We sell robotics kits to hobbyists, schools and clubs, and have them made under contract. Our customers write code and fit boards well enough, but they struggle to build something that drives. They need a mini tracked robot chassis: a bare base that steers by its two tracks, on which they put their own controller, motor driver, battery and sensors. It runs indoors on hard floors and carpet, among dust and hair, in sessions of some minutes.

The owner builds it with hex keys, small spanners, pliers and a soldering iron. A damaged stretch of track must be renewable at home without buying a whole track. Looks help to sell it, so the wheels should suggest a real tracked machine.

The maker moulds plastics and presses small metal parts. The tooling budget doesn't stretch to left-hand and right-hand versions of a part, and bench labour is short.

| Need | Target or limit |
|---|---|
| Volume | 20,000 a year |
| Factory cost | US$15 at most, without electronics |
| Length x width x height | 190 x 215 x 70 mm at most |
| Mass, empty | 600 g at most |
| Payload | 2 kg on the deck |
| Flat deck | 120 x 60 mm or more, for M3 fixings |
| Ground clearance | 12 mm or more |
| Supply | 12 V DC, from the user |
| Current | 2 A a side at most, even when jammed |
| Top speed, unloaded | 0.8 m/s or more |
| Turning | spins on the spot on carpet with full payload, for seconds at a time |
| Jammed track | nothing in the drive breaks |
| Driving life | 100 hours |

**Design reasoning**

**What the loads come to**

With 2 kg aboard and about 0.54 kg of its own, the chassis weighs 25 N. Driving straight is easy; spinning on carpet sizes the drive. I leave out road wheels, so the weight stands on the four end wheels, 106.5 mm apart lengthwise. With a grip of 0.85, the scrubbing moment is 0.85 x 25 N x 53 mm = 1.13 N m. Tracks 141 mm apart must each push 8 N, which at a 26.2 mm pitch radius is 0.21 N m a side.

Road wheels would spread the weight and roughly halve that torque. They would also add a row of wheels and axles to each side, which the $15 aim and the short bench labour don't allow.

**Two motors that don't fit end to end**

I choose a bought 12 V gearmotor with a 33 mm gearbox and 350 rpm at the shaft. Twenty teeth at 8.2 mm pitch move the track 164 mm a turn, so it runs at 0.96 m/s unloaded. The same motor geared to half the speed would give 0.48 m/s and miss the target. I estimate 0.10 N m rated and 0.31 N m stalled, at 1.5 A.

Both motors at one end would make a simple layout. Each takes 49 mm from its mounting face to the end of the sleeves on its solder tags, so a pair needs 98 mm. The frame is 74 mm wide inside. Widening the whole chassis to the 215 mm limit gives only 95 mm. The motors therefore go to diagonally opposite corners, each with an idler at the other end of its track. The right side is then the left side turned half round, and no part is handed.

**One bent sheet as the whole frame**

A flat plate with four screwed-on brackets would need more parts and more labour. I bend four tabs down from one 2 mm sheet of 5052-H32 aluminium. The deck is 138 mm long and 70 mm wide between the bends, and clears the gearboxes by 2 mm. In the middle of the deck, 20 N gives 20 x 106.5 / 4 = 533 N mm, or 11 MPa on a 70 x 2 mm section.

The tabs settle the thickness. A jammed track can pull an idler axle with 24 N, 32.5 mm outboard of the middle of its tab's sheet. In 2 mm sheet the tab twists by about a quarter of a degree; in 1 mm it would be eight times that.

At 20,000 a year a progressive die pays, and the many holes cost no extra labour. Tumbling takes the burr off the cable hole, which has no grommet, and black anodising follows.

**A track that can be mended**

A moulded rubber belt is quiet and needs no pinning, but one tear scraps it. Separate links can be replaced one at a time. Each track has 46 links, so the year needs 1.84 million, all from one design of mould. They are acetal, which runs dry on steel. The mould parts through the pin axes, and a side core from each edge forms the bores.

A stainless pin of 1.2 mm joins each pair. Its 1.6 mm knurl bites in a 1.5 mm seat in one link, and the next link swings on the plain shank. Over the tolerances the bite is 0.03 to 0.17 mm, so every pin is tight. At stall the track pulls 0.31 N m / 26.2 mm = 12 N, about 0.5 MPa in the knuckles if they share it.

Guide horns run between the two discs of the idler with 0.4 mm on each side. The sprocket's teeth thin toward their tips and the link's edges are chamfered, so a link that strays is led back.

**From a 4 mm shaft to a plastic sprocket**

A D-shaped bore moulded in the sprocket would be cheapest. On 9 mm of the shaft's flat, 0.31 N m would press on the ABS with about 59 MPa at the edge, more than ABS bears. A turned 6061-T6 adapter takes the shaft instead. A grub screw holds it on the flat, and two flats 7 mm apart drive the plastic at about 5 MPa.

The sprocket is two ABS mouldings, since the two rings of teeth stand 31 mm apart with a hollow between them for the horns. An M3 screw clamps both on the adapter. At 0.3 N m it pulls about 500 N; a 9 mm washer brings that to 9 MPa on the ABS, where the bare head would give 34.

The sprocket has no bearing of its own and hangs 32 mm beyond the gearbox's bush. At stall, with its share of the weight, 13.5 N bends the 4 mm shaft. Where its flat begins, that gives 13.5 x 30.5 / 5.2 = 79 MPa.

**Idlers that run on a screw**

Two ball bearings in each idler would run better, but they go against the cost aim. The ABS wheel turns dry on the plain shank of an M4 x 50 socket screw. The bearing is 26 mm long, so 24 N gives 24 / (4 x 26) = 0.23 MPa. Its 0.2 mm of play lets the wheel tilt by 0.44 degrees. At the outer nut the screw bends with about 220 MPa in its thread; even a class 8.8 screw yields at 640.

Each idler is an inner disc with the bearing, an outer disc and a face. One heat stake holds all three, with no screws.

The axle sits in a level slot with 6 mm of travel, between large washers. From a new track's setting it can move out by about 4.5 mm. Taking out one link needs 4.1 mm, so a worn track can be shortened. A spring tensioner would add parts for little gain on indoor floors.

**Leads**

The solder tags face inward. Each pair of leads runs through an adhesive clip under the deck, lies in a loop and ends in a two-way plug. The clip keeps pulls off the tags. In use the plug rises through the 14 mm hole. A stalled motor takes 18 W, and the user's driver may have no fuse. The black lead of each motor therefore has a resettable fuse, which holds 0.55 A and trips at 1.1 A. It hangs between the tag and the clip, so the clip keeps pulls off its joints too, and a shrunk sleeve covers it. The price is one more part, a sleeve and two soldered joints a side.

The fuse may add about 1 ohm to the motor's 8. That lowers the stall from 1.5 to 1.33 A, still over the trip, and the stall torque from 0.31 to 0.28 N m, still over the spin's 0.21. The sums for strength keep 0.31 N m.

**Putting it together**

1. Stake the idlers, fit their axles and thread-lock each outer nut at 0.3 mm of float.
2. Fit the idlers to the frame before the motors, which would stand in front of the inner nuts.
3. Solder the fuses into the black leads and the leads to the tags, shrink the sleeves, then fix each motor with three M3 x 5 screws from outside. They enter the gearbox by 3 mm, its limit; as a screw can be 0.2 mm over length, each needs a 0.5 mm washer, which isn't in the model yet. Stick the clips under the deck and lay the leads in them.
4. Fit the adapters, the sprocket halves and their screws.
5. Wrap each pinned band round its wheels and close it on the upper run with the last pin, from inboard.
6. Slide the axles to about 2 mm of sag and tighten them.

To change a link, slacken the axle and push two pins out from the outboard edge, on the upper run, where they pass over the deck.

**Check against the brief**

- Size: met. 168 x 194 x 60 mm, of 190 x 215 x 70; 174 mm long with both idlers at the ends of their slots.
- Mass: met. Frame 79, motors 200, tracks 155, sprockets 42, idlers 30 and small parts 32 add up to about 538 g, of 600.
- Payload: met in the deck, at 11 MPa of about 190. In the shafts it isn't shown: with the load over one end, scrubbing at stall gives 790 / 5.2 = 152 MPa, which the motor's maker must confirm.
- Deck: met. 138 x 70 mm flat, for 120 x 60, with eight M3 clearance holes and six 4 mm slots.
- Ground clearance: met. 13.5 mm under gearboxes and tabs, for 12.
- Supply and current: 12 V met; 1.5 A stalled, of 2 A, is an estimate, to be tested. Reversed at full speed, a motor briefly takes about 23 V / 9 ohm = 2.6 A, a miss; the user's controller must stop it first.
- Speed: met. 0.96 m/s unloaded, for 0.8.
- Spin on carpet: to be tested, as the grip and the stall torque are estimates. By calculation it works, for seconds only. It needs 0.21 N m, twice the rating and, with the fuse in the lead, three quarters of the stall torque. On a lower voltage it may not turn when fully loaded.
- Jammed track: not met yet. The highest stress above, 220 of 640 MPa, is low enough, but at stall the gearbox's acetal pinion takes about 21 N on a 2.4 mm face, some 70 MPa at its roots. Acetal bears about 65, so that gear must be steel. The bought gears and the grub screw on its flat are to be tested at stall. The fuses in the leads must trip at stall before a motor overheats, yet carry the spin's 1 A for seconds; both are to be tested, and no chassis may be released until they have passed.
- Life: to be tested. The dry idler bearing in dust and hair, and the overhung gearbox bush, are the likely limits.
- Track repair: to be tested. Links can be changed singly, but pushing a pin out takes a thin punch or a spare pin, to be packed with the kit, and the force at the tightest fit isn't known. A board that stands beside the upper run may have to come off first.
- Handed parts: none; every tool serves both sides.
- Owner's tools: enough if the maker does step 1, crimps the plugs' leads and pins the bands; pressing in the last pin with pliers is to be tested.
- Volume: to be tested. Pushing in 92 pins a chassis is the largest bench job, and it isn't timed yet.
- Looks: spokes and moulded bolt heads, to be judged by the buyer.
- Cost: not costed. It must be priced against the US$15 before release.

Two weak spots remain. Only the knurl keeps a pin from walking out inboard, so its tolerance must be held and its grip tested after creep. The ABS under the sprocket screw may creep, so that screw has a locking patch; the clamp that it keeps must be measured too.

design.py (build123d, millimetres) builds the pieces and their assembly, and ends with product, the parts list, where each made piece names the folder of its shop programs. Its other words: bodies: what moves as one, the first standing still; joins: how the copies of a body hold; joints: a tree, each at 0 in the pose drawn; loops: pins that close a linkage; couples: gears, screws, belts and cables; rolls: how it runs on the floor; cables: drawn only; order: each copy with the way it comes from, and how far; show: about six seconds of the product at work; along: threaded on before the wire is fixed; carries: the load of its use; yearly: how many are made in a year; spec: the ratings, loads, sizes and flows of such a product; drives: what moves each axis; tools: tool points with their payload; tolerances: datums, sizes and fits that matter, by piece. Part 1 of 2:

FILE: design.py
"""Mini tracked robot chassis: a bent deck, two gearmotors at opposite corners, and two link tracks."""
import math

from build123d import *


# ---- Mouldings
DRAFT, CORE_DRAFT = 1.0, 0.6  # degrees
CORNER_R, LEAD_IN = 0.4, 0.3  # inside corners; chamfers where pieces go together

# ---- Track link. It lies cleat down; x runs from its own pin to the next, y = 0 is the wheels' middle plane, +y outboard
PITCH = 8.2  # from pin to pin with the track pulled, as the sprocket has it
KNUCKLE_R = 1.5
CLEAT_H, CLEAT_W = 3.8, 2.4  # from the pin's axis; across the crown
BAR_IN, BAR_OUT = -18.5, 25.0
CLEAT_END_R, CLEAT_RUNOUT = 2.0, 4.5
NOTCH_YS, NOTCH_W, NOTCH_DEPTH = (-11.0, -0.3, 10.3), 1.4, 0.9
WEB_IN, WEB_OUT, WEB_END = -13.7, 23.0, 6.4
WINDOW_IN, WINDOW_OUT = 12.3, 17.3  # takes the outer ring's tooth
TOOTH_LEAD_IN = 0.4  # on the three edges of the web that a tooth passes
EARS = [(WEB_IN, -8.3, -12.5, -9.5), (-4.3, 2.7, -3.3, 1.7), (6.5, 12.0, 7.8, 11.0), (WINDOW_OUT, WEB_OUT, 18.3, 21.5)]  # y from, to at the root; at the knuckle
RIB_W, RIB_H, RIB_TIP_W = 0.8, 2.8, 0.6
CROSS_RIB_X, CROSS_RIB_H = 4.9, 1.8
GUARD_W, GUARD_TIP, GUARD_UNDER, GUARD_TOP = 1.0, 16.0, 2.6, 3.4  # T-shaped finger over the tooth window, clear of the tooth and of the floor
GUARD_STEM_Y, GUARD_STEM_L = 13.2, 1.7
TAB_X, TAB_W, TAB_TIP, TAB_RIB_H = 4.4, 4.0, 26.5, 0.4
HORN_Y, HORN_H, HORN_BASE, HORN_TIP = 4.2, 4.5, (3.8, 1.8), (1.6, 1.2)  # guide horns, length and thickness
HINGE_PLAY, SIDE_PLAY = 0.25, 0.2  # round each knuckle, and at each of its ends
PIN_D, PIN_L, PIN_RECESS = 1.2, 42.5, 0.5  # it goes in from the inboard edge
KNURL_D, KNURL_L, KNURL_SEAT_D = 1.6, 3.0, 1.5  # the crests bite in the bar's full inboard end, and stop on the seat's floor
KNURL_TOL, KNURL_SEAT_TOL = 0.02, 0.05  # each way, over the crests and in the seat, so that every pin bites
BAR_BORE, EAR_BORE = 1.3, 1.4
# The bores are moulded closer than the pitch by their play, so that the pins bear in them where they are drawn
BAR_BORE_X, EAR_BORE_X = (BAR_BORE - PIN_D) / 2, PITCH - (EAR_BORE - PIN_D) / 2

# ---- Running gear
TEETH = 20
RUN_LINKS = 13  # in each straight run
LINKS = TEETH + 2 * RUN_LINKS
TOOTH_ANGLE = 360 / TEETH
PITCH_R = PITCH / 2 / math.sin(math.pi / TEETH)
WHEEL_PLAY = 0.04  # between the links and the wheels that they lie round
AXLE_Z = PITCH_R + CLEAT_H
RUN_L, SAG = RUN_LINKS * PITCH, 2.0  # of the upper run
SPROCKET_X, WHEEL_Y = 54.0, 70.5  # from the middle of the deck
IDLER_X = RUN_L - 4 * SAG**2 / (3 * RUN_L) - SPROCKET_X  # where the axle stands in its slot with a new track

# ---- Frame
SHEET, BEND_R = 2.0, 2.0
DECK_L, DECK_W = 138.0, 78.0
WAIST_W = DECK_W - 2 * (SHEET + BEND_R)
AXLE_DROP = 20.5  # below the deck's top
DECK_Z = AXLE_Z + AXLE_DROP
LUG_L, LUG_DROP, LUG_R = 43.0, 37.0, 10.0  # the four tabs that are bent down
SLOT_W = 4.0
SLOTS = [(-45.0, 29.0, 34.0), (-43.0, 13.5, 39.0), (45.0, 29.0, 34.0)]  # x, y to each side, length
DECK_HOLE_D = 3.5
DECK_HOLES = [(-27.0, 0.0), (-7.5, 0.0), (11.0, 29.0), (11.0, -29.0), (27.0, 22.0), (40.5, -22.0), (55.5, 22.0), (55.5, -22.0)]
CABLE_HOLE_X, CABLE_HOLE_D = -43.0, 14.0
PILOT_HOLE_D = 8.0  # takes the gearbox's pilot
AXLE_SLOT_W, AXLE_TRAVEL = 4.3, 6.0  # the slot keeps the idler's axle at its height, and takes up more than one link
SPARE_AXLE_U, SPARE_AXLE_D = 11.0, 4.5  # close-fitting axle hole, further in
SPARE_HOLE_U, SPARE_HOLE_V = 20.5, 9.0
SMALL_MOTOR_PCD, SMALL_MOTOR_ANGLE = 17.0, 45  # face of a 25 mm gearmotor
M3_CLEAR = 3.4

# ---- Sprocket, z outboard from the wheels' middle plane
WALL = 1.8
RING_Z, RING_T = 15.5, 2.2
ROOT_R, TIP_R = PITCH_R - KNUCKLE_R - WHEEL_PLAY, 28.0
TOOTH_BASE, TOOTH_TIP, TOOTH_TIP_R, TOOTH_ROOT_R = 4.7, 1.7, 0.7, 2.0
TOOTH_TAPER_R, TOOTH_TIP_T = 25.5, 1.0  # both sides of a tooth slope to its tip, and steer the links on
BAND_R, BAND_STEP_R, BAND_H, BAND_STEP = 24.0, 21.3, 0.7, 0.2
RIVET_PCR, RIVET_D, RIVET_H = 21.6, 1.4, 0.5  # moulded bolt heads, one a tooth
RIM_R = 18.0
SPOKES, SPOKE_W, SPOKE_ROOT_Z, WINDOW_R = 10, 1.9, 4.0, 1.1
HUB_R, HUB_FACE_Z, HUB_BORE_R = 11.3, 12.8, 5.8
CUP_T = 1.4  # wall round the hub's bore
DISH_R, THROAT_R = 20.5, 12.0  # the inner half flares like a bell
BOSS_R, BOSS_Z, BOSS_T = 9.6, -13.5, 1.5  # in the bell's throat, round the socket
SEAT_Z = -8.5  # the adapter's nose bears here
JOINT_Z = SEAT_Z + WALL  # where the two halves meet
SPIGOT_H, SPIGOT_T, KEY_W = 6.0, 1.2, 1.2
SPIGOT_PLAY, SOCKET_PLAY = 0.25, 0.15  # on the diameter, and across keys and flats

# ---- Hub adapter, z = 0 at its nose
ADAPTER_D, ADAPTER_L = 12.0, 22.0
NOSE_D, NOSE_AF, NOSE_L = 10.0, 7.0, 8.5
SHAFT_BORE_L, GRUB_FROM_END, NOSE_THREAD_L = 10.0, 4.0, 8.0
EDGE = 0.4

# ---- Fasteners: ISO 4762 socket screws, ISO 4026 grub screws, ISO 4032 nuts
M3, M3_TAP_DRILL, M3_HEAD_D, M3_KEY = 3.0, 2.5, 5.5, 2.5
M4, M4_HEAD_D, M4_KEY = 4.0, 7.0, 3.0
SPROCKET_SCREW_L, MOTOR_SCREW_L, AXLE_L, GRUB_L, GRUB_KEY = 10, 5, 50, 4, 1.5  # a motor screw may enter the gearbox by 3 at most
NUT_H, NUT_AF = 3.2, 7.0
WASHER_D, WASHER_BORE, WASHER_T = 16.0, 4.3, 1.5
HUB_WASHER_D, HUB_WASHER_BORE, HUB_WASHER_T = 9.0, 3.2, 0.8  # ISO 7093; the sprocket screw's 0.3 N m puts 9 MPa on the ABS
AXLE_PLAIN_L = 26.5  # the full shank of an M4 x 50, before its thread runs out

# ---- Idler, z outboard from the wheels' middle plane
IDLER_R = PITCH_R * math.cos(math.pi / TEETH) - KNUCKLE_R - WHEEL_PLAY  # the links lie round it on the sprocket's pitch circle
IDLER_WALL = 1.6
TREAD_IN, TREAD_OUT, TREAD_EDGE = 5.5, 16.0, 0.5
LIP_R, LIP_W, LIP_Z, LIP_H = 20.7, 1.1, 18.0, 0.5
PAD_R, PAD_Z, PAD_H = 8.2, 14.8, 0.5
STUDS, STUD_PCR, STUD_D, STUD_H = 6, 6.8, 1.6, 0.8  # moulded bolt heads
FACE_HOLE_D, BEAD_R, BEAD_H = 8.2, 5.0, 0.4  # round the axle's head
FACE_T, FACE_SEAT_R, COLLAR_D = 1.2, 18.5, 10.6
FACE_GAP, RIM_SEAT_R = 0.6, 19.8  # the cap bears on its cup and its lip only
AXLE_SEAT_Z = 9.8  # under the axle's head
SLEEVE_D, TUBE_D, SOCKET_Z = 7.0, 8.0, 2.0
STAKE_D, STAKE_HEAD_D, STAKE_H = 6.4, 7.8, 0.8  # the tube's nose, heat-staked over the cap's floor
SEAT_L, SEAT_PLAY = 2.9, 0.15  # the two centring seats have no draft; play on the diameter
IDLER_BORE, RELIEF_D = 4.2, 4.7  # one drilled bearing from disc to disc, dry on the axle's plain shank; wider over the thread
END_FLOAT = 0.15  # at each end
BEARING_END_Z = AXLE_SEAT_Z + END_FLOAT - AXLE_PLAIN_L + EDGE
SLEEVE_END_Z = DECK_W / 2 + WASHER_T + NUT_H + END_FLOAT - WHEEL_Y

# ---- Gearmotor 33GB-520, z = 0 on its face, x toward the middle of the deck, y down
GEARBOX_D, GEARBOX_L, CAN_D, CAN_L, CAP_L = 33.0, 15.5, 32.4, 21.0, 3.0
MOTOR_PCD, SHAFT_OFFSET = 26.0, 5.5
SHAFT_D, SHAFT_L, SHAFT_FLAT, SHAFT_FLAT_L = 4.0, 12.0, 1.5, 9.0
PILOT_D, PILOT_H = 7.8, 1.8
CAP_BOSS_D, CAP_BOSS_H, CAP_KEY_W, CAP_KEY_L = 9.0, 2.5, 3.0, 2.5
TAG_X, TAG_W, TAG_T, TAG_L = 13.0, 2.6, 0.4, 5.0
BOX_SCREW_R, BOX_SCREW_ANGLES, BOX_SCREW_D, BOX_HEAD_D, BOX_HEAD_H = 14.0, (90, -50, -140), 2.0, 3.6, 1.5
FRONT_T, COVER_T, BASE_T, BASE_RIM, CAN_T = 3.4, 1.2, 2.0, 1.5, 0.8
STAGES = [(0.4, 12, 30), (0.4, 12, 30), (0.5, 10, 30)]  # module, pinion, wheel: 18.75 to 1
WHEEL_ZS = [(-13.3, -11.3), (-10.6, -8.2), (-7.6, -3.6)]
LAST_PIN_ANGLE, GEAR_PIN_D, JOURNAL_D, BACKLASH, RUN = -45, 2.0, 2.5, 0.08, 0.04
ROTOR_SHAFT_D, ROTOR_R, STACK_L, STACK_Z, POLE_W, SHOE_T = 2.0, 11.5, 9.0, -25.0, 3.4, 1.5
COIL_R, COIL_L, COIL_T = 6.4, 4.6, 2.0
MAGNET_L, AIR_GAP = 13.0, 0.4
COMMUTATOR_D, COMMUTATOR_L, BUSH_D, BUSH_L = 5.0, 3.6, 5.0, 2.5
OUTPUT_BUSH_D, THRUST_RIM, AXIAL_PLAY = 6.0, 0.5, 0.1
TAG_BOSS_H, TAG_EYE, CAP_SKIRT_T, CAP_EDGE_R = 0.6, (1.8, 1.1), 1.0, 0.8
CRIMPS, CRIMP_ANGLE, CRIMP_W, CRIMP_DEPTH = 4, 45, 2.5, 1.2  # notches in the cap's rim, and in the can where it is staked
VENT_R, VENT_ANGLE, VENT = 10.5, 35, (3.0, 2.0)  # two windows in the cap
BRUSH_W, BRUSH_Z, SEGMENT_GAP = 2.0, 1.0, 0.3
CAN_END_Z = -GEARBOX_L - CAN_L
CAP_END_Z = CAN_END_Z - CAP_L
RATIO = math.prod(wheel / pinion for _, pinion, wheel in STAGES)

# ---- Wiring
LEAD_D, LEAD_BEND = 1.5, 6.0  # 22 AWG
SHRINK_T, SHRINK_L = 0.3, 9.0  # the sleeve grips the tag and the lead, and relieves the solder
PLUG_W, PLUG_L, PLUG_H, PLUG_PITCH = 7.3, 7.8, 4.1, 2.5  # JST XHP-2
LOOP_X, LOOP_R = 22.0, 6.0  # each pair is stowed in a loop under the deck, long enough to rise through the cable hole
PLUG_X, PLUG_Y = 24.0, 8.0
CLIP_X, CLIP_L, CLIP_W, CLIP_BASE, CLIP_T = 14.0, 12.0, 22.0, 1.5, 1.0  # grips both legs of the loop, so that no pull reaches the tags
LEAD_Z = DECK_Z - SHEET - CLIP_BASE - LEAD_D / 2
FUSE_L, FUSE_H, FUSE_T = 11.0, 12.0, 4.0  # a radial resettable fuse in its sleeve
FUSE_SLOPE = 35  # degrees, at which the black lead rises to the deck


def polar(radius, degrees):
    return radius * math.cos(math.radians(degrees)), radius * math.sin(math.radians(degrees))


def lean(height, degrees=DRAFT):
    """How far a drafted wall leans over that height."""
    return abs(height) * math.tan(math.radians(degrees))


def half_section(*points):
    """The (radius, z) section of a round piece."""
    return Plane.XZ * Face(Wire.make_polygon(points))


def moulded_section(*points):
    """The same, with its inside corners rounded where both faces have room."""
    corners = [Vector(point) for point in points]
    sense = sum(a.cross(b).Z for a, b in zip(corners, corners[1:] + corners[:1]))
    face = Face(Wire.make_polygon(corners))
    for before, corner, after in zip(corners[-1:] + corners, corners, corners[1:] + corners[:1]):
        a, b = corner - before, after - corner
        if a.cross(b).Z * sense < 0 and a.get_angle(b) > 35 and min(a.length, b.length) > 2.2 * CORNER_R:
            face = face.fillet_2d(CORNER_R, [face.vertices().sort_by_distance(corner)[0]])
    return Plane.XZ * face


UP = (Align.CENTER, Align.CENTER, Align.MIN)
DOWN = (Align.CENTER, Align.CENTER, Align.MAX)


# ================================================================ frame
def motor_screw_places():
    return [polar(MOTOR_PCD / 2, angle) for angle in (0, 120, 240)]


def lug_holes(motor):
    """(u, v, diameter) from the pilot hole or the slot's middle: u toward the middle of the deck, v down."""
    holes = [(SPARE_AXLE_U, 0, SPARE_AXLE_D)]
    holes += [(SPARE_HOLE_U, way * SPARE_HOLE_V, M3_CLEAR) for way in (1, -1)]
    if motor:
        holes += [(0, 0, PILOT_HOLE_D)]
        holes += [(SHAFT_OFFSET + u, v, M3_CLEAR) for u, v in motor_screw_places()]
        holes += [(*polar(way * SMALL_MOTOR_PCD / 2, SMALL_MOTOR_ANGLE), M3_CLEAR) for way in (1, -1)]
    return holes


CORNERS = [(end, side) for end in (1, -1) for side in (1, -1)]  # a motor sits where the two signs differ
LUG_X = (DECK_L - LUG_L) / 2


def make_frame():
    """The deck's top is z = 0."""
    with BuildPart() as frame:
        with BuildSketch(Plane.YZ) as channel:
            for inset, mode in ((0, Mode.ADD), (SHEET, Mode.SUBTRACT)):
                with Locations((0, -LUG_DROP)):
                    RectangleRounded(DECK_W - 2 * inset, 2 * (LUG_DROP - inset), BEND_R + SHEET - inset, mode=mode)
            with Locations((0, -LUG_DROP)):
                Rectangle(2 * DECK_W, 2 * LUG_DROP, align=(Align.CENTER, Align.MAX), mode=Mode.SUBTRACT)
        extrude(amount=DECK_L / 2, both=True)
        # the waist between the tabs stays flat
        Box(DECK_L - 2 * LUG_L, DECK_W, LUG_DROP, align=DOWN, mode=Mode.SUBTRACT)
        with BuildSketch():
            Rectangle(DECK_L - 2 * LUG_L, WAIST_W)
        extrude(amount=-SHEET)
        fillet(frame.edges().filter_by(Axis.Y).group_by(Axis.Z)[0], LUG_R)
        with BuildSketch():
            for x, y, length in SLOTS:
                with Locations((x, y), (x, -y)):
                    SlotOverall(length, SLOT_W)
            with Locations(*DECK_HOLES):
                Circle(DECK_HOLE_D / 2)
            with Locations((CABLE_HOLE_X, 0)):
                Circle(CABLE_HOLE_D / 2)
        extrude(amount=-SHEET, mode=Mode.SUBTRACT)
        for end, side in CORNERS:
            with BuildSketch(Plane.XZ.offset(-side * (DECK_W - SHEET) / 2)):
                for u, v, d in lug_holes(motor=end != side):
                    with Locations((end * (SPROCKET_X - u), -AXLE_DROP - v)):
                        Circle(d / 2)
                if end == side:
                    with Locations((end * SPROCKET_X, -AXLE_DROP)):
                        SlotCenterToCenter(AXLE_TRAVEL, AXLE_SLOT_W)
            extrude(amount=SHEET, both=True, mode=Mode.SUBTRACT)
    return frame.part


# ================================================================ track
POCKET_R = KNUCKLE_R + HINGE_PLAY


def knuckle_pockets():
    """Room over the cleat for the four knuckles of the link behind."""
    with BuildPart(mode=Mode.PRIVATE) as pockets:
        with BuildSketch(Plane.XY.offset(-POCKET_R)):
            for _, _, y0, y1 in EARS:
                with Locations((0, (y0 + y1) / 2)):
                    Rectangle(2 * POCKET_R, y1 - y0 + 2 * SIDE_PLAY)
        extrude(amount=2 * POCKET_R, taper=-DRAFT)
    return pockets.part


def knuckle(y0, y1):
    """An ear's eye, chamfered at both ends to find its pocket. Its shank starts inside the ear's drafted rim."""
    with BuildPart(mode=Mode.PRIVATE) as eye:
        with BuildSketch(Plane.XZ.offset(-y1)):
            with Locations((PITCH, 0)):
                Circle(KNUCKLE_R)
                Rectangle(PITCH - WEB_END + RIB_W / 2, 2 * KNUCKLE_R, align=(Align.MAX, Align.CENTER))
        extrude(amount=y1 - y0)
        chamfer([edge for edge in eye.faces().filter_by(Axis.Y).edges() if edge.center().X > WEB_END + LEAD_IN], LEAD_IN)
        with BuildSketch(Plane.XZ.offset(-y1)):
            with Locations((EAR_BORE_X, 0)):
                Circle(EAR_BORE / 2)
        extrude(amount=y1 - y0, mode=Mode.SUBTRACT)
    return eye.part


def knurl_seat():
    """The stepped mouth of the bar's bore, with its lead-in."""
    seat_r, depth = KNURL_SEAT_D / 2, PIN_RECESS + KNURL_L
    with BuildPart(mode=Mode.PRIVATE) as seat:
        revolve(half_section((0, 0), (seat_r + LEAD_IN / 2, 0), (seat_r, LEAD_IN), (seat_r, depth), (0, depth)), Axis.Z)
    return Pos(0, BAR_IN, 0) * Rot(-90, 0, 0) * seat.part


def make_track_link():
    pockets, seat, knuckles = knuckle_pockets(), knurl_seat(), [knuckle(y0, y1) for _, _, y0, y1 in EARS]
    with BuildPart() as link:
        # hinge bar and cleat
        with BuildSketch(Plane.XZ.offset(-BAR_OUT)):
            Polygon((-KNUCKLE_R, 0), (-CLEAT_W / 2, -CLEAT_H), (CLEAT_W / 2, -CLEAT_H), (KNUCKLE_R, 0), align=None)
            Circle(CLEAT_H, mode=Mode.INTERSECT)
            Circle(KNUCKLE_R)
        extrude(amount=BAR_OUT - BAR_IN)
        with BuildSketch(Plane.YZ):
            with BuildLine():
                sole = -CLEAT_H - 0.01
                Polyline((BAR_OUT, -KNUCKLE_R), (BAR_OUT, PITCH), (BAR_IN, PITCH), (BAR_IN, sole + CLEAT_END_R))
                RadiusArc((BAR_IN, sole + CLEAT_END_R), (BAR_IN + CLEAT_END_R, sole), -CLEAT_END_R)
                Line((BAR_IN + CLEAT_END_R, sole), (BAR_OUT - CLEAT_RUNOUT, sole))
                TangentArc((BAR_OUT - CLEAT_RUNOUT, sole), (BAR_OUT, -KNUCKLE_R), tangent=(1, 0))
            make_face()
            with Locations(*[(y, sole) for y in NOTCH_YS]):
                Trapezoid(NOTCH_W, NOTCH_DEPTH, 85, align=(Align.CENTER, Align.MIN), mode=Mode.SUBTRACT)
        extrude(amount=PITCH, both=True, mode=Mode.INTERSECT)
        # web that the idler runs on, with the tooth window and the outboard tab
        with BuildSketch(Plane.YZ) as web:
            for y0, y1 in ((WEB_IN, WINDOW_IN), (WINDOW_OUT, WEB_OUT)):
                with Locations((y0, 0)):
                    Rectangle(y1 - y0, KNUCKLE_R, align=Align.MIN)
            chamfer(web.vertices().group_by(Axis.Y)[-1].sort_by(Axis.X)[:-1], TOOTH_LEAD_IN)
        extrude(amount=WEB_END)
        with BuildSketch():
            with Locations((TAB_X, WEB_OUT)):
                Rectangle(TAB_W, TAB_TIP - WEB_OUT, align=(Align.CENTER, Align.MIN))
        extrude(amount=KNUCKLE_R)
        with BuildSketch():
            with Locations((TAB_X, (WEB_OUT + TAB_TIP) / 2)):
                with GridLocations(TAB_W - RIB_W, 0, 2, 1):
                    Rectangle(RIB_W, TAB_TIP - WEB_OUT)
        extrude(amount=-TAB_RIB_H)
        # four rimmed ears, each ending in a knuckle
        for root0, root1, y0, y1 in EARS:
            with BuildSketch():
                Polygon((CLEAT_W / 2, root0), (WEB_END, y0), (WEB_END, y1), (CLEAT_W / 2, root1), align=None)
                Polygon((CLEAT_W / 2, root0 + RIB_W), (WEB_END - RIB_W, y0 + RIB_TIP_W), (WEB_END - RIB_W, y1 - RIB_TIP_W),
                        (CLEAT_W / 2, root1 - RIB_W), align=None, mode=Mode.SUBTRACT)
            extrude(amount=-RIB_H, taper=CORE_DRAFT)
        add(knuckles)
        with BuildSketch():
            for left, right in zip(EARS[:2], EARS[1:3]):
                with Locations((CROSS_RIB_X, (left[3] + right[2]) / 2)):
                    Rectangle(RIB_W, right[2] - left[3])
        extrude(amount=-CROSS_RIB_H)
        # guard over the tooth window, on a post
        with Locations((PITCH / 2, WINDOW_IN, 0)):
            Box(GUARD_W, WINDOW_IN - EARS[2][3], GUARD_UNDER, align=(Align.CENTER, Align.MAX, Align.MAX))
        with BuildSketch(Plane.XY.offset(-GUARD_UNDER)):
            with Locations((PITCH / 2, EARS[2][3])):
                Rectangle(GUARD_W, GUARD_TIP - EARS[2][3], align=(Align.CENTER, Align.MIN))
            with Locations((PITCH / 2, GUARD_STEM_Y)):
                Rectangle(GUARD_STEM_L, GUARD_W, align=(Align.MIN, Align.CENTER))
        extrude(amount=GUARD_UNDER - GUARD_TOP)
        # guide horns
        for y in (HORN_Y, -HORN_Y):
            for z, size in ((KNUCKLE_R, HORN_BASE), (KNUCKLE_R + HORN_H, HORN_TIP)):
                with BuildSketch(Plane.XY.offset(z)):
                    with Locations((PITCH / 2, y)):
                        Rectangle(*size)
            loft(ruled=True)
        add(pockets, mode=Mode.SUBTRACT)
        with BuildSketch(Plane.XZ):
            with Locations((BAR_BORE_X, 0)):
                Circle(BAR_BORE / 2)
        extrude(amount=TAB_TIP, both=True, mode=Mode.SUBTRACT)
        add(seat, mode=Mode.SUBTRACT)
    return link.part


PIN_TIP, PIN_TIP_D = 0.8, 0.5  # the point that draws the nine bores into line
KNURL_LEAD = 0.15
PIN_SECTION = [(0, 0), (KNURL_D / 2, 0), (KNURL_D / 2, KNURL_L - KNURL_LEAD), (KNURL_D / 2 - KNURL_LEAD / 2, KNURL_L), (PIN_D / 2, KNURL_L),
               (PIN_D / 2, PIN_L - PIN_TIP), (PIN_TIP_D / 2, PIN_L), (0, PIN_L)]


def make_track_pin():
    """The knurled end is z = 0."""
    with BuildPart() as pin:
        revolve(half_section(*PIN_SECTION), Axis.Z)
    return pin.part


def track_point(run, dip):
    """(x, z) on the left track's pin line, that far from the bottom of its sprocket: along the floor, round the idler,
    back in a hanging arc that leaves the wheels at the angle dip, and round the sprocket."""
    span = SPROCKET_X + IDLER_X
    hang_r, wrap = span / 2 / math.sin(dip) - PITCH_R, PITCH_R * (math.pi + dip)
    on_arc = lambda x, z, radius, angle: (x + radius * math.cos(angle), z + radius * math.sin(angle))
    run %= span + 2 * wrap + 2 * dip * hang_r
    if run < span:
        return run - SPROCKET_X, AXLE_Z - PITCH_R
    if (run := run - span) < wrap:
        return on_arc(IDLER_X, AXLE_Z, PITCH_R, run / PITCH_R - math.pi / 2)
    if (run := run - wrap) < 2 * dip * hang_r:
        return on_arc(span / 2 - SPROCKET_X, AXLE_Z + span / 2 / math.tan(dip), hang_r, dip - run / hang_r - math.pi / 2)
    return on_arc(-SPROCKET_X, AXLE_Z, PITCH_R, (run - 2 * dip * hang_r) / PITCH_R + math.pi / 2 - dip)


def pin_places(turned=0.0):
    """(x, z) of the left track's pins once its sprocket has turned so far. The upper run sags until the ring closes."""
    teeth, rest = divmod(turned, TOOTH_ANGLE)
    taut, slack = 0.001, 0.3
    for _ in range(24):
        dip, run = (taut + slack) / 2, PITCH_R * math.radians(rest - TOOTH_ANGLE)
        pins = [track_point(run, dip)]
        for _ in range(LINKS):
            step = PITCH
            for _ in range(3):
                step += PITCH - math.dist(pins[-1], track_point(run + step, dip))
            pins.append(track_point(run := run + step, dip))
        taut, slack = (dip, slack) if pins[-1][0] > pins[0][0] else (taut, dip)
    return [pins[(k + int(teeth) + 1) % LINKS] for k in range(LINKS)]


def link_angles(pins):
    return [math.degrees(math.atan2(z1 - z0, x1 - x0)) for (x0, z0), (x1, z1) in zip(pins, pins[1:] + pins[:1])]


def hinge_angles(pins):
    """How far each link is folded inward from the one before it."""
    angles = link_angles(pins)
    return [(angles[k] - angles[k - 1] + 180) % 360 - 180 for k in range(LINKS)]


# ================================================================ sprocket
RING_IN, RING_OUT = RING_Z - RING_T / 2, RING_Z + RING_T / 2
HUB_WAIST_R = HUB_R - lean(HUB_FACE_Z - SPOKE_ROOT_Z, CORE_DRAFT)
HUB_FOOT_R = HUB_WAIST_R - lean(SPOKE_ROOT_Z - JOINT_Z, CORE_DRAFT)
HUB_ROOM_R = HUB_R - WALL
CUP_R = HUB_BORE_R + CUP_T


def toothed_ring(z):
    """Twenty teeth about the height z, with a gap on the x axis, round a bore that the rim fills."""
    with BuildSketch(mode=Mode.PRIVATE) as tooth:
        Polygon((BAND_R + EDGE, -TOOTH_BASE / 2), (TIP_R, -TOOTH_TIP / 2), (TIP_R, TOOTH_TIP / 2), (BAND_R + EDGE, TOOTH_BASE / 2), align=None)
        fillet(tooth.vertices().group_by(Axis.X)[-1], TOOTH_TIP_R)
    side = [(BAND_R - WALL, RING_T / 2), (TOOTH_TAPER_R, RING_T / 2), (TIP_R + EDGE / 4, TOOTH_TIP_T / 2)]
    with BuildPart(mode=Mode.PRIVATE) as ring:
        with BuildSketch(Plane.XY.offset(z)) as outline:
            Circle(ROOT_R)
            with PolarLocations(0, TEETH, start_angle=TOOTH_ANGLE / 2):
                add(tooth.sketch)
            fillet([v for v in outline.vertices() if math.hypot(v.X, v.Y) < PITCH_R and abs(v.Y) > EDGE], TOOTH_ROOT_R)
        extrude(amount=RING_T, both=True)
        revolve(half_section(*[(r, z + h) for r, h in side], *[(r, z - h) for r, h in side[::-1]]), Axis.Z, mode=Mode.INTERSECT)
    return ring.part


def spoke_windows():
    """The ten openings between the spokes; they widen outboard."""
    with BuildSketch(mode=Mode.PRIVATE) as windows:
        Circle(RIM_R - lean(LIP_Z - SPOKE_ROOT_Z, DRAFT))
        Circle(HUB_R, mode=Mode.SUBTRACT)
        with PolarLocations(RIM_R, SPOKES):
            Rectangle(RIM_R, SPOKE_W + 2 * lean(RING_Z - SPOKE_ROOT_Z, CORE_DRAFT), mode=Mode.SUBTRACT)
        fillet(windows.vertices(), WINDOW_R)
    return Plane.XY.offset(SPOKE_ROOT_Z - 1) * windows.sketch


def make_outer_sprocket():
    band_z, under_z, floor_z = RING_OUT + BAND_H, HUB_FACE_Z - WALL, JOINT_Z + WALL
    core_lean, teeth = lean(under_z - JOINT_Z, CORE_DRAFT), toothed_ring(RING_Z)
    with BuildPart() as half:
        # hollow hub with its screw cup, the cone of the spokes, and the rim
        revolve(moulded_section(
            (M3_CLEAR / 2, JOINT_Z), (CUP_R - core_lean, JOINT_Z), (CUP_R, under_z), (HUB_ROOM_R - core_lean, under_z),
            (HUB_ROOM_R, JOINT_Z), (HUB_FOOT_R, JOINT_Z), (HUB_WAIST_R, SPOKE_ROOT_Z), (RIM_R, RING_IN),
            (BAND_R, RING_IN), (BAND_R, band_z), (BAND_STEP_R, band_z), (BAND_STEP_R - BAND_STEP, band_z - BAND_STEP),
            (RIM_R, band_z - BAND_STEP), (HUB_R - LEAD_IN, HUB_FACE_Z), (HUB_BORE_R, HUB_FACE_Z),
            (HUB_BORE_R - core_lean, floor_z), (M3_CLEAR / 2, floor_z)), Axis.Z)
        extrude(spoke_windows(), amount=band_z, taper=-CORE_DRAFT, mode=Mode.SUBTRACT)
        add(teeth)
        with BuildSketch(Plane.XY.offset(RING_OUT)):
            with PolarLocations(RIVET_PCR, TEETH, start_angle=TOOTH_ANGLE / 2):
                Circle(RIVET_D / 2)
        extrude(amount=BAND_H + RIVET_H)
        # two keys across the hollow hub clock it to the inner half
        with BuildSketch(Plane.XY.offset(JOINT_Z)):
            with PolarLocations((CUP_R + HUB_ROOM_R) / 2, 2):
                Rectangle(HUB_ROOM_R - CUP_R + CUP_T, KEY_W)
        extrude(amount=under_z - JOINT_Z, taper=-CORE_DRAFT)
    return half.part


def double_d(diameter, across, z):
    """A round with two flats that face x."""
    return Plane.XY.offset(z) * (Face(Wire.make_circle(diameter / 2)) & Face.make_rect(across, 2 * diameter))


def make_inner_sprocket():
    socket_l, spigot_r, spigot_z = NOSE_L - LEAD_IN, HUB_ROOM_R - SPIGOT_PLAY / 2, JOINT_Z + SPIGOT_H
    room_r, plate_z, back_r = spigot_r - SPIGOT_T, BOSS_Z + BOSS_T, THROAT_R + WALL
    teeth = toothed_ring(-RING_Z)
    with BuildPart() as half:
        # bell and hollow boss, with the spigot for the outer half on their back
        with BuildSketch(Plane.XZ):
            with BuildLine():
                Polyline((THROAT_R, SEAT_Z), (BOSS_R, SEAT_Z), (BOSS_R - lean(SEAT_Z - BOSS_Z), BOSS_Z + EDGE), (BOSS_R - 1.5 * EDGE, BOSS_Z),
                         (NOSE_AF / 2, BOSS_Z), (NOSE_AF / 2, plate_z), (room_r - lean(JOINT_Z - plate_z), plate_z),
                         (room_r + lean(SPIGOT_H), spigot_z), (spigot_r - LEAD_IN, spigot_z), (spigot_r - lean(SPIGOT_H), spigot_z - LEAD_IN),
                         (spigot_r, JOINT_Z), (back_r - WALL / 2, JOINT_Z), (back_r, JOINT_Z - WALL))
                TangentArc((DISH_R, -RING_IN), (back_r, JOINT_Z - WALL), tangent=(-1, 0))
                Polyline((DISH_R, -RING_IN), (BAND_R, -RING_IN), (BAND_R, -RING_OUT), (DISH_R, -RING_OUT))
                TangentArc((DISH_R, -RING_OUT), (THROAT_R, SEAT_Z), tangent=(-1, 0))
            make_face()
        revolve(axis=Axis.Z)
        with BuildSketch(Plane.XY.offset(JOINT_Z)):
            Rectangle(2 * HUB_R, KEY_W + SPIGOT_PLAY)
        extrude(amount=SPIGOT_H, taper=-DRAFT, mode=Mode.SUBTRACT)
        add(teeth)
        # socket on the adapter's flats
        for end_z in (JOINT_Z, SEAT_Z - socket_l):
            extrude(double_d(NOSE_D + 2 * WALL, NOSE_AF + 2 * WALL, BOSS_Z + BOSS_T / 2), amount=end_z - BOSS_Z - BOSS_T / 2, taper=DRAFT)
        extrude(double_d(NOSE_D + SOCKET_PLAY, NOSE_AF + SOCKET_PLAY, SEAT_Z), amount=-socket_l, taper=-CORE_DRAFT, mode=Mode.SUBTRACT)
        chamfer(half.faces().sort_by(Axis.Z)[0].inner_wires()[0].edges(), LEAD_IN)
        with Locations((0, 0, SEAT_Z)):
            Cylinder(M3_CLEAR / 2, WALL, align=UP, mode=Mode.SUBTRACT)
    return half.part


def make_hub_adapter():
    with BuildPart() as adapter:
        revolve(half_section(
            (0, 0), (NOSE_D / 2 - EDGE, 0), (NOSE_D / 2, -EDGE), (NOSE_D / 2, -NOSE_L), (ADAPTER_D / 2 - EDGE, -NOSE_L),
            (ADAPTER_D / 2, -NOSE_L - EDGE), (ADAPTER_D / 2, EDGE - ADAPTER_L), (ADAPTER_D / 2 - EDGE, -ADAPTER_L),
            (SHAFT_D / 2 + EDGE, -ADAPTER_L), (SHAFT_D / 2, EDGE - ADAPTER_L), (SHAFT_D / 2, SHAFT_BORE_L - ADAPTER_L),
            (0, SHAFT_BORE_L - ADAPTER_L + lean(SHAFT_D / 2, 20))), Axis.Z)
        with GridLocations(NOSE_AF + NOSE_D, 0, 2, 1):
            Box(NOSE_D, ADAPTER_D, NOSE_L, align=DOWN, mode=Mode.SUBTRACT)
        Cylinder(M3_TAP_DRILL / 2, ADAPTER_L, align=DOWN, mode=Mode.SUBTRACT)
        Cylinder(M3 / 2, NOSE_THREAD_L, align=DOWN, mode=Mode.SUBTRACT)
        with BuildSketch(Plane.YZ):
            with Locations((0, GRUB_FROM_END - ADAPTER_L)):
                Circle(M3 / 2)
        extrude(amount=ADAPTER_D, mode=Mode.SUBTRACT)
    return adapter.part


# ================================================================ idler
DRUM_R = IDLER_R - IDLER_WALL
TREAD_LEAN = lean(TREAD_OUT - TREAD_IN, CORE_DRAFT)
DISH_TOP_R, DISH_TOP_Z, DISH_LOW_Z = LIP_R - LIP_W - LEAD_IN, LIP_Z - LIP_H, PAD_Z - PAD_H
FACE_BED_Z = DISH_LOW_Z - FACE_T
STAKE_Z = AXLE_SEAT_Z - STAKE_H
CUP_FLOOR_Z, CUP_TOP_Z = STAKE_Z - FACE_T, FACE_BED_Z - FACE_GAP
HUB_UNDER_Z = CUP_FLOOR_Z - IDLER_WALL
STAKE_HOLE_R = (STAKE_D + SEAT_PLAY) / 2
DRUM = [(DRUM_R - TREAD_LEAN, TREAD_OUT - IDLER_WALL), (DRUM_R, TREAD_IN), (IDLER_R - TREAD_EDGE / 2, TREAD_IN), (IDLER_R, TREAD_IN + TREAD_EDGE),
        (IDLER_R - TREAD_LEAN, TREAD_OUT - TREAD_EDGE), (IDLER_R - TREAD_LEAN - TREAD_EDGE, TREAD_OUT)]
DISH = [(LIP_R, TREAD_OUT), (LIP_R - lean(LIP_Z - TREAD_OUT, 3), LIP_Z - LEAD_IN), (LIP_R - EDGE, LIP_Z), (LIP_R - LIP_W, LIP_Z),
        (DISH_TOP_R, DISH_TOP_Z), (PAD_R, DISH_LOW_Z), (PAD_R - PAD_H / 2, PAD_Z)]


def studs(z):
    with BuildSketch(mode=Mode.PRIVATE) as heads:
        with PolarLocations(STUD_PCR, STUDS):
            Circle(STUD_D / 2)
    return Plane.XY.offset(z) * heads.sketch


def stake_r(z):
    return STAKE_D / 2 - lean(z - HUB_UNDER_Z, CORE_DRAFT)


def inner_idler(nose_end):
    """Drum and dished web, with the sleeve toward the frame and the tube toward the outer disc; nose_end runs from the bearing's inboard end round the nose."""
    web_z, tube_r = DISH_LOW_Z - IDLER_WALL, TUBE_D / 2
    disc = [(tube_r + lean(web_z + HUB_UNDER_Z, CORE_DRAFT), web_z), (PAD_R + LEAD_IN, web_z), (DISH_TOP_R, DISH_TOP_Z - IDLER_WALL),
            (LIP_R - LIP_W, TREAD_OUT - IDLER_WALL), *DRUM, *DISH, (SLEEVE_D / 2 + lean(SLEEVE_END_Z + PAD_Z, CORE_DRAFT), PAD_Z)]
    bore = [(RELIEF_D / 2 + lean(SLEEVE_END_Z - BEARING_END_Z, CORE_DRAFT), SLEEVE_END_Z), (RELIEF_D / 2, BEARING_END_Z - EDGE)]
    with BuildPart() as wheel:
        revolve(moulded_section(
            *[(r, -z) for r, z in disc], (SLEEVE_D / 2, SLEEVE_END_Z), *bore, *nose_end,
            (STAKE_D / 2, HUB_UNDER_Z), (tube_r - LEAD_IN, HUB_UNDER_Z), (tube_r, HUB_UNDER_Z - LEAD_IN), (tube_r, HUB_UNDER_Z - SEAT_L)), Axis.Z)
        extrude(studs(-PAD_Z), amount=-STUD_H, taper=5)
    return wheel.part


def make_inner_idler():
    """As staked: the rim holds cap and outer disc on the tube's shoulder, and is the thrust face under the axle's head."""
    mouth_r, head_r = IDLER_BORE / 2, STAKE_HEAD_D / 2
    return inner_idler([(mouth_r, BEARING_END_Z), (mouth_r, AXLE_SEAT_Z - LEAD_IN), (mouth_r + LEAD_IN, AXLE_SEAT_Z),
                        (head_r - LEAD_IN, AXLE_SEAT_Z), (head_r, AXLE_SEAT_Z - LEAD_IN), (head_r, STAKE_Z), (stake_r(STAKE_Z), STAKE_Z)])


def make_outer_idler():
    """Drum and web, with a socket for the inner disc's tube and a cup for the face."""
    cup_r, socket_r = (COLLAR_D + SEAT_PLAY) / 2, (TUBE_D + SEAT_PLAY) / 2
    web_z = CUP_TOP_Z - IDLER_WALL
    with BuildPart() as wheel:
        revolve(moulded_section(
            *DRUM, (RIM_SEAT_R, TREAD_OUT), (PAD_R + LEAD_IN, CUP_TOP_Z), (cup_r + LEAD_IN, CUP_TOP_Z),
            (cup_r, CUP_FLOOR_Z + SEAT_L), (cup_r, CUP_FLOOR_Z), (STAKE_HOLE_R, CUP_FLOOR_Z), (STAKE_HOLE_R, HUB_UNDER_Z),
            (socket_r, HUB_UNDER_Z), (socket_r, HUB_UNDER_Z - SEAT_L), (socket_r + LEAD_IN, SOCKET_Z), (socket_r + IDLER_WALL, SOCKET_Z),
            (socket_r + IDLER_WALL + lean(HUB_UNDER_Z - SOCKET_Z), HUB_UNDER_Z - EDGE), (cup_r + IDLER_WALL - lean(web_z - CUP_FLOOR_Z), CUP_FLOOR_Z - EDGE),
            (cup_r + IDLER_WALL, web_z), (PAD_R + 2 * LEAD_IN, web_z), (RIM_SEAT_R + LEAD_IN, TREAD_OUT - IDLER_WALL)), Axis.Z)
    return wheel.part


def make_idler_face():
    """Dished hub cap. Its cup centres it in the outer disc, and the inner disc's staked rim holds its floor down."""
    hole_r, collar_r = FACE_HOLE_D / 2, COLLAR_D / 2
    with BuildPart() as cap:
        revolve(moulded_section(
            *DISH, (BEAD_R + BEAD_H / 2, PAD_Z), (BEAD_R, PAD_Z + BEAD_H), (hole_r + lean(PAD_Z + BEAD_H - STAKE_Z), PAD_Z + BEAD_H),
            (hole_r, STAKE_Z), (STAKE_HOLE_R, STAKE_Z), (STAKE_HOLE_R, CUP_FLOOR_Z),
            (collar_r - LEAD_IN, CUP_FLOOR_Z), (collar_r, CUP_FLOOR_Z + LEAD_IN), (collar_r, CUP_FLOOR_Z + SEAT_L + LEAD_IN),
            (collar_r + lean(FACE_BED_Z - CUP_FLOOR_Z, CORE_DRAFT), FACE_BED_Z), (PAD_R, FACE_BED_Z), (FACE_SEAT_R, TREAD_OUT)), Axis.Z)
        extrude(studs(PAD_Z), amount=STUD_H, taper=5)
    return cap.part


# ================================================================ gearmotor, bought as one unit
def gear_axes():
    """(x, y) of the rotor, the two gear pins and the output shaft."""
    first, second, third = (module * (pinion + wheel) / 2 for module, pinion, wheel in STAGES)
    output = Vector(-SHAFT_OFFSET, 0)
    last = output + Vector(polar(third, LAST_PIN_ANGLE))
    spread = math.acos((first**2 + last.length**2 - second**2) / (2 * first * last.length))
    middle = Vector(polar(first, math.degrees(math.atan2(last.Y, last.X) + spread)))
    return [(0, 0), (middle.X, middle.Y), (last.X, last.Y), (output.X, output.Y)]


GEAR_AXES = gear_axes()
BOX_SCREWS = [polar(BOX_SCREW_R, angle) for angle in BOX_SCREW_ANGLES]
BASE_TOP_Z = BASE_T - GEARBOX_L


def gear(stage, wheel, z):
    """Involute outline of a stage's pinion or wheel, turned into mesh; the profile is shifted toward the pinion."""
    module, teeth, shift = STAGES[stage][0], STAGES[stage][1 + wheel], -0.35 if wheel else 0.35
    (x0, y0), (x1, y1) = GEAR_AXES[stage : stage + 2]
    phase = math.degrees(math.atan2(y1 - y0, x1 - x0)) + wheel * (180 + 180 / teeth)
    pressure, pitch_r = math.radians(20), module * teeth / 2
    base_r, root_r, tip_r = pitch_r * math.cos(pressure), pitch_r + module * (shift - 1.25), pitch_r + module * (shift + 0.95)
    involute = lambda a: math.tan(a) - a
    thick = module * (math.pi / 2 + 2 * shift * math.tan(pressure)) - BACKLASH / 2
    half = lambda r: math.degrees(thick / 2 / pitch_r + involute(pressure) - involute(math.acos(min(base_r / r, 1))))
    radii = (root_r, (root_r + tip_r) / 2, tip_r)
    edges = []
    for k in range(teeth):
        at = phase + k * 360 / teeth
        rise, fall = ([polar(r, at + way * half(r)) for r in radii] for way in (-1, 1))
        edges += [Edge.make_three_point_arc(*rise), Edge.make_line(rise[2], fall[2]), Edge.make_three_point_arc(*fall[::-1]),
                  Edge.make_line(fall[0], polar(root_r, at + 360 / teeth - half(root_r)))]
    return Plane.XY.offset(z) * Face(Wire(edges))


def make_gearbox_cover():
    depth = GEARBOX_L - BASE_RIM
    with BuildPart() as cover:
        Cylinder(GEARBOX_D / 2, depth, align=DOWN)
        chamfer(cover.edges().group_by(Axis.Z)[-1], EDGE)
        with BuildSketch(Plane.XY.offset(-FRONT_T)):
            Circle(GEARBOX_D / 2 - COVER_T)
        extrude(amount=-depth, mode=Mode.SUBTRACT)
        with Locations(GEAR_AXES[3]):
            Cylinder(PILOT_D / 2, PILOT_H, align=UP)
            Cylinder(OUTPUT_BUSH_D / 2, 2 * depth, mode=Mode.SUBTRACT)
        with Locations(*motor_screw_places()):
            Cylinder(M3 / 2, FRONT_T, align=DOWN, mode=Mode.SUBTRACT)
        with Locations(*[(x, y, -FRONT_T / 2) for x, y in GEAR_AXES[1:3]]):
            Cylinder(GEAR_PIN_D / 2, FRONT_T / 2, align=DOWN, mode=Mode.SUBTRACT)
        with Locations(*BOX_SCREWS):
            Cylinder((BOX_SCREW_D + LEAD_IN) / 2, FRONT_T, align=DOWN, mode=Mode.SUBTRACT)
        with BuildSketch():
            for angle in BOX_SCREW_ANGLES:
                with PolarLocations(BOX_SCREW_R + BOX_HEAD_D / 2, 1, start_angle=angle):
                    SlotCenterToCenter(BOX_HEAD_D, BOX_HEAD_D + EDGE)
        extrude(amount=-BOX_HEAD_H - EDGE, mode=Mode.SUBTRACT)
    return cover.part

def make_gearbox_base():
    """Base plate with the two fixed gear pins."""
    with BuildPart() as base:
        with Locations((0, 0, -GEARBOX_L)):
            Cylinder(GEARBOX_D / 2, BASE_RIM, align=UP)
            Cylinder(GEARBOX_D / 2 - COVER_T, BASE_T, align=UP)
        chamfer(base.edges().group_by(Axis.Z)[0], EDGE)
        with BuildSketch(Plane.XY.offset(BASE_TOP_Z)):
            Circle(BUSH_D / 2 + CAN_T)
            with Locations(GEAR_AXES[3]):
                Circle((JOURNAL_D + RUN) / 2)
            with Locations(*BOX_SCREWS):
                Circle(BOX_SCREW_D / 2)
        extrude(amount=-BASE_T, mode=Mode.SUBTRACT)
        for (x, y), (bottom, _) in zip(GEAR_AXES[1:3], WHEEL_ZS):
            with Locations((x, y, BASE_TOP_Z)):
                Cylinder(GEAR_PIN_D / 2, -FRONT_T / 2 - BASE_TOP_Z, align=UP)
                Cylinder(GEAR_PIN_D / 2 + THRUST_RIM, bottom - BASE_TOP_Z - AXIAL_PLAY, align=UP)
    return base.part


def make_gearbox_screw():
    with BuildPart() as screw:
        Cylinder(BOX_HEAD_D / 2, BOX_HEAD_H, align=UP)
        fillet(screw.edges().group_by(Axis.Z)[-1], BOX_HEAD_H / 3)
        with Locations((0, 0, BOX_HEAD_H)):
            for turn in (0, 90):
                Box(BOX_SCREW_D, BOX_SCREW_D / 4, BOX_HEAD_H / 2, rotation=(0, 0, turn), align=DOWN, mode=Mode.SUBTRACT)
        Cylinder(BOX_SCREW_D / 2, GEARBOX_L - BOX_HEAD_H - 2 * EDGE, align=DOWN)
    return screw.part


def make_cluster_gear(stage):
    """The wheel of one stage with the pinion of the next."""
    (bottom, top), (_, pinion_top) = WHEEL_ZS[stage : stage + 2]
    with BuildPart() as cluster:
        extrude(gear(stage, True, bottom), amount=top - bottom)
        extrude(gear(stage + 1, False, top), amount=pinion_top - top)
        with Locations((0, 0, pinion_top)):
            Cylinder(GEAR_PIN_D / 2 + THRUST_RIM, -FRONT_T - AXIAL_PLAY - pinion_top, align=UP)
        Cylinder((GEAR_PIN_D + RUN) / 2, GEARBOX_L, align=DOWN, mode=Mode.SUBTRACT)
    return cluster.part


def make_first_gear():
    return make_cluster_gear(0)


def make_second_gear():
    return make_cluster_gear(1)


def make_output_shaft():
    bottom, top = WHEEL_ZS[2]
    with BuildPart() as shaft:
        with Locations((0, 0, top)):
            Cylinder((SHAFT_D - RUN / 2) / 2, SHAFT_L - top, align=UP)
        chamfer(shaft.edges().group_by(Axis.Z)[-1], EDGE)
        with Locations((SHAFT_FLAT, 0, SHAFT_L)):
            Box(SHAFT_D, SHAFT_D, SHAFT_FLAT_L, align=(Align.MIN, Align.CENTER, Align.MAX), mode=Mode.SUBTRACT)
        extrude(gear(2, True, bottom), amount=top - bottom)
        with Locations((0, 0, bottom)):
            Cylinder(JOURNAL_D / 2 + THRUST_RIM, bottom - BASE_TOP_Z - AXIAL_PLAY, align=DOWN)
            Cylinder(JOURNAL_D / 2, bottom + GEARBOX_L - LEAD_IN, align=DOWN)
    return shaft.part


def make_bush(outside, shaft, length):
    with BuildPart() as bush:
        Cylinder(outside / 2, length, align=UP)
        Cylinder((shaft + RUN) / 2, length, align=UP, mode=Mode.SUBTRACT)
    return bush.part


def make_output_bush():
    return make_bush(OUTPUT_BUSH_D, SHAFT_D, FRONT_T + PILOT_H + AXIAL_PLAY)


def make_rotor_bush():
    return make_bush(BUSH_D, ROTOR_SHAFT_D, BUSH_L)


def cap_keys():
    with BuildSketch(mode=Mode.PRIVATE) as keys:
        Circle(CAN_D / 2)
        Circle(CAN_D / 2 - CAN_T, mode=Mode.SUBTRACT)
        Rectangle(CAP_KEY_W, 2 * CAN_D, mode=Mode.INTERSECT)
    return Plane.XY.offset(CAN_END_Z) * keys.sketch


def crimp_notches(z):
    with BuildSketch(mode=Mode.PRIVATE) as notches:
        with PolarLocations(CAN_D / 2, CRIMPS, start_angle=CRIMP_ANGLE):
            Rectangle(2 * CRIMP_DEPTH, CRIMP_W)
    return Plane.XY.offset(z) * notches.sketch


def make_motor_can():
    keys, nose_z = cap_keys(), BASE_TOP_Z - LEAD_IN
    with BuildPart() as can:
        revolve(half_section(
            (BUSH_D / 2, nose_z), (BUSH_D / 2 + CAN_T, nose_z), (BUSH_D / 2 + CAN_T, -GEARBOX_L), (CAN_D / 2 - CAN_T, -GEARBOX_L),
            (CAN_D / 2, -GEARBOX_L - CAN_T), (CAN_D / 2, CAN_END_Z), (CAN_D / 2 - CAN_T, CAN_END_Z),
            (CAN_D / 2 - CAN_T, -GEARBOX_L - CAN_T), (BUSH_D / 2, -GEARBOX_L - CAN_T)), Axis.Z)
        extrude(keys, amount=CAP_KEY_L, mode=Mode.SUBTRACT)
        extrude(crimp_notches(CAN_END_Z), amount=CRIMP_DEPTH, mode=Mode.SUBTRACT)
    return can.part


def make_magnet():
    with BuildPart() as magnet:
        Cylinder(CAN_D / 2 - CAN_T, MAGNET_L)
        Cylinder(ROTOR_R + AIR_GAP, MAGNET_L, mode=Mode.SUBTRACT)
    return magnet.part


def make_end_cap():
    keys = cap_keys()
    with BuildPart() as cap:
        with Locations((0, 0, CAN_END_Z)):
            Cylinder(CAN_D / 2, CAP_L, align=DOWN)
        fillet(cap.edges().group_by(Axis.Z)[0], CAP_EDGE_R)
        extrude(crimp_notches(CAP_END_Z), amount=CAP_L / 2, mode=Mode.SUBTRACT)
        with BuildSketch(Plane.XY.offset(CAP_END_Z)):
            with PolarLocations(VENT_R, 2, start_angle=VENT_ANGLE):
                Rectangle(*VENT)
        extrude(amount=CAP_L, mode=Mode.SUBTRACT)
        with Locations((0, 0, CAP_END_Z)):
            Cylinder(CAP_BOSS_D / 2, CAP_BOSS_H, align=DOWN)
            with GridLocations(2 * TAG_X, 0, 2, 1):
                Box(TAG_W, 2 * TAG_W, TAG_BOSS_H, align=DOWN)
        extrude(keys, amount=CAP_KEY_L)
        with BuildSketch(Plane.XY.offset(CAN_END_Z)):
            Circle(CAN_D / 2 - CAN_T)
            Circle(CAN_D / 2 - CAN_T - CAP_SKIRT_T, mode=Mode.SUBTRACT)
        extrude(amount=CAP_KEY_L)
        with Locations((0, 0, CAN_END_Z)):
            Cylinder(BUSH_D / 2, BUSH_L, align=DOWN, mode=Mode.SUBTRACT)
            Cylinder(ROTOR_SHAFT_D / 2 + LEAD_IN, CAP_L + CAP_BOSS_H / 2, align=DOWN, mode=Mode.SUBTRACT)
            with GridLocations(2 * TAG_X, 0, 2, 1):
                Box(TAG_T, TAG_W, 2 * CAP_L, align=DOWN, mode=Mode.SUBTRACT)
    return cap.part


def make_brush_and_tag():
    """Solder tag, leaf and brush block in one."""
    leaf_z, tip_z, back = CAN_END_Z + BRUSH_Z, CAP_END_Z - TAG_L, COMMUTATOR_D / 2 + BRUSH_W
    with BuildPart() as brush:
        with BuildSketch(Plane.YZ.offset(TAG_X)) as tag:
            with Locations((0, tip_z)):
                Rectangle(TAG_W, leaf_z + BRUSH_W - tip_z, align=(Align.CENTER, Align.MIN))
            fillet(tag.vertices().group_by(Axis.Y)[0], TAG_W / 3)
            with Locations((0, tip_z + TAG_EYE[0])):
                SlotOverall(*TAG_EYE, rotation=90, mode=Mode.SUBTRACT)
        extrude(amount=TAG_T / 2, both=True)
        with BuildSketch(Plane.XY.offset(leaf_z)):
            Polygon((TAG_X, TAG_W / 2 - TAG_T), (TAG_X, TAG_W / 2), (0, back + TAG_T), (0, back), align=None)
            with Locations((0, COMMUTATOR_D / 2)):
                Rectangle(BRUSH_W, BRUSH_W + TAG_T, align=(Align.CENTER, Align.MIN))
        extrude(amount=BRUSH_W)
    return brush.part


def make_rotor():
    """Shaft, three-pole stack and pinion."""
    bottom, top = WHEEL_ZS[0]
    with BuildPart() as rotor:
        with BuildSketch(Plane.XY.offset(STACK_Z)):
            Circle(ROTOR_R)
            Circle(ROTOR_R - SHOE_T, mode=Mode.SUBTRACT)
            with PolarLocations(ROTOR_R, 3, start_angle=60):
                Rectangle(4 * SHOE_T, 2, mode=Mode.SUBTRACT)
            with PolarLocations((ROTOR_R - SHOE_T / 2) / 2, 3):
                Rectangle(ROTOR_R - SHOE_T / 2, POLE_W)
            Circle(POLE_W)
        extrude(amount=STACK_L / 2, both=True)
        with Locations((0, 0, top)):
            Cylinder(ROTOR_SHAFT_D / 2, top - CAP_END_Z + CAP_BOSS_H / 4, align=DOWN)
        with Locations((0, 0, STACK_Z)):
            Cylinder(ROTOR_SHAFT_D / 2 + THRUST_RIM, -GEARBOX_L - CAN_T - AXIAL_PLAY - STACK_Z, align=UP)
        extrude(gear(0, False, bottom), amount=top - bottom + LEAD_IN)
    return rotor.part


def make_coil():
    with BuildPart() as coil:
        with BuildSketch(Plane.YZ.offset(COIL_R)):
            RectangleRounded(POLE_W + 2 * COIL_T, STACK_L + 2 * COIL_T, COIL_T)
            Rectangle(POLE_W, STACK_L, mode=Mode.SUBTRACT)
        extrude(amount=COIL_L / 2, both=True)
    return coil.part


def make_commutator():
    with BuildPart() as commutator:
        Cylinder(COMMUTATOR_D / 2, COMMUTATOR_L, align=UP)
        with PolarLocations(COMMUTATOR_D / 2, 3):
            Box(1, SEGMENT_GAP, COMMUTATOR_L, align=UP, mode=Mode.SUBTRACT)
        Cylinder(ROTOR_SHAFT_D / 2, COMMUTATOR_L, align=UP, mode=Mode.SUBTRACT)
    return commutator.part


# ================================================================ other bought parts
def make_socket_screw(d, length, head_d, key):
    """ISO 4762."""
    with BuildPart() as screw:
        Cylinder(head_d / 2, d, align=UP)
        Cylinder(d / 2, length, align=DOWN)
        ends = screw.edges().group_by(Axis.Z)
        chamfer(ends[0] + ends[-1], d / 10)
        with BuildSketch(Plane.XY.offset(d)):
            RegularPolygon(key / 2, 6, major_radius=False)
        extrude(amount=-0.55 * d, mode=Mode.SUBTRACT)
    return screw.part


def make_idler_axle():
    return make_socket_screw(M4, AXLE_L, M4_HEAD_D, M4_KEY)


def make_sprocket_screw():
    return make_socket_screw(M3, SPROCKET_SCREW_L, M3_HEAD_D, M3_KEY)


def make_motor_screw():
    return make_socket_screw(M3, MOTOR_SCREW_L, M3_HEAD_D, M3_KEY)


def make_grub_screw():
    """ISO 4026 M3."""
    with BuildPart() as screw:
        Cylinder(M3 / 2, GRUB_L, align=DOWN)
        chamfer(screw.edges().group_by(Axis.Z)[0], M3 / 8)
        with BuildSketch():
            RegularPolygon(GRUB_KEY / 2, 6, major_radius=False)
        extrude(amount=-GRUB_KEY, mode=Mode.SUBTRACT)
    return screw.part


def make_axle_nut():
    """ISO 4032 M4."""
    with BuildPart() as nut:
        with BuildSketch():
            RegularPolygon(NUT_AF / 2, 6, major_radius=False)
        extrude(amount=NUT_H)
        revolve(half_section((M4 / 2, 0), (NUT_AF / 2, 0), (NUT_AF / 2 + NUT_H / 2 / math.tan(math.radians(30)), NUT_H / 2), (NUT_AF / 2, NUT_H), (M4 / 2, NUT_H)),
                Axis.Z, mode=Mode.INTERSECT)
    return nut.part


def make_washer(outside, bore, thickness):
    with BuildPart() as washer:
        Cylinder(outside / 2, thickness, align=UP)
        Cylinder(bore / 2, thickness, align=UP, mode=Mode.SUBTRACT)
    return washer.part


def make_axle_washer():
    return make_washer(WASHER_D, WASHER_BORE, WASHER_T)


def make_sprocket_washer():
    return make_washer(HUB_WASHER_D, HUB_WASHER_BORE, HUB_WASHER_T)


def make_tag_sleeve():
    """As shrunk."""
    tag_l = TAG_L - TAG_BOSS_H
    inside = [(TAG_W / 2, 0), (TAG_W / 2, -tag_l), (LEAD_D / 2, -tag_l - LEAD_D), (LEAD_D / 2, -SHRINK_L)]
    with BuildPart() as sleeve:
        revolve(half_section(*inside, *[(r + SHRINK_T, z) for r, z in inside[::-1]]), Axis.Z)
    return sleeve.part


def make_motor_plug():
    """The leads enter at x = 0."""
    with BuildPart() as plug:
        Box(PLUG_L, PLUG_W, PLUG_H, align=(Align.MIN, Align.CENTER, Align.CENTER))
        with Locations((PLUG_L / 2, 0, -PLUG_H / 2)):
            with GridLocations(0, 2 * PLUG_PITCH, 1, 2):
                Box(PLUG_L - 2, 0.8, 0.7, align=DOWN)
        with Locations((PLUG_L, 0, 0)):
            with GridLocations(0, PLUG_PITCH, 1, 2):
                Box(PLUG_L, 1, 1, mode=Mode.SUBTRACT)
    return plug.part


def make_motor_fuse():
    """As sleeved. The black lead enters at x = 0 and goes on from the other end; the disc hangs below it."""
    with BuildPart() as fuse:
        with BuildSketch(Plane.YZ):
            with Locations((0, LEAD_D - FUSE_H / 2)):
                RectangleRounded(FUSE_T, FUSE_H, FUSE_T / 4)
        extrude(amount=FUSE_L)
    return fuse.part


def make_lead_clip():
    """The taped face is z = 0; the leads run along x, and go in under the arm's lip at -y."""
    end, gap_z = CLIP_W / 2, -CLIP_BASE - LEAD_D
    with BuildPart() as clip:
        with BuildSketch(Plane.YZ) as section:
            Polygon((-end, 0), (-end, -CLIP_BASE), (end - CLIP_T, -CLIP_BASE), (end - CLIP_T, gap_z), (2.5 * CLIP_T - end, gap_z),
                    (2 * CLIP_T - end, gap_z + CLIP_T), (-end, gap_z - CLIP_T / 2), (-end, gap_z - CLIP_T), (end, gap_z - CLIP_T), (end, 0), align=None)
            fillet(section.vertices().group_by(Axis.X)[-1].sort_by(Axis.Y)[0], CLIP_T)
        extrude(amount=CLIP_L / 2, both=True)
    return clip.part
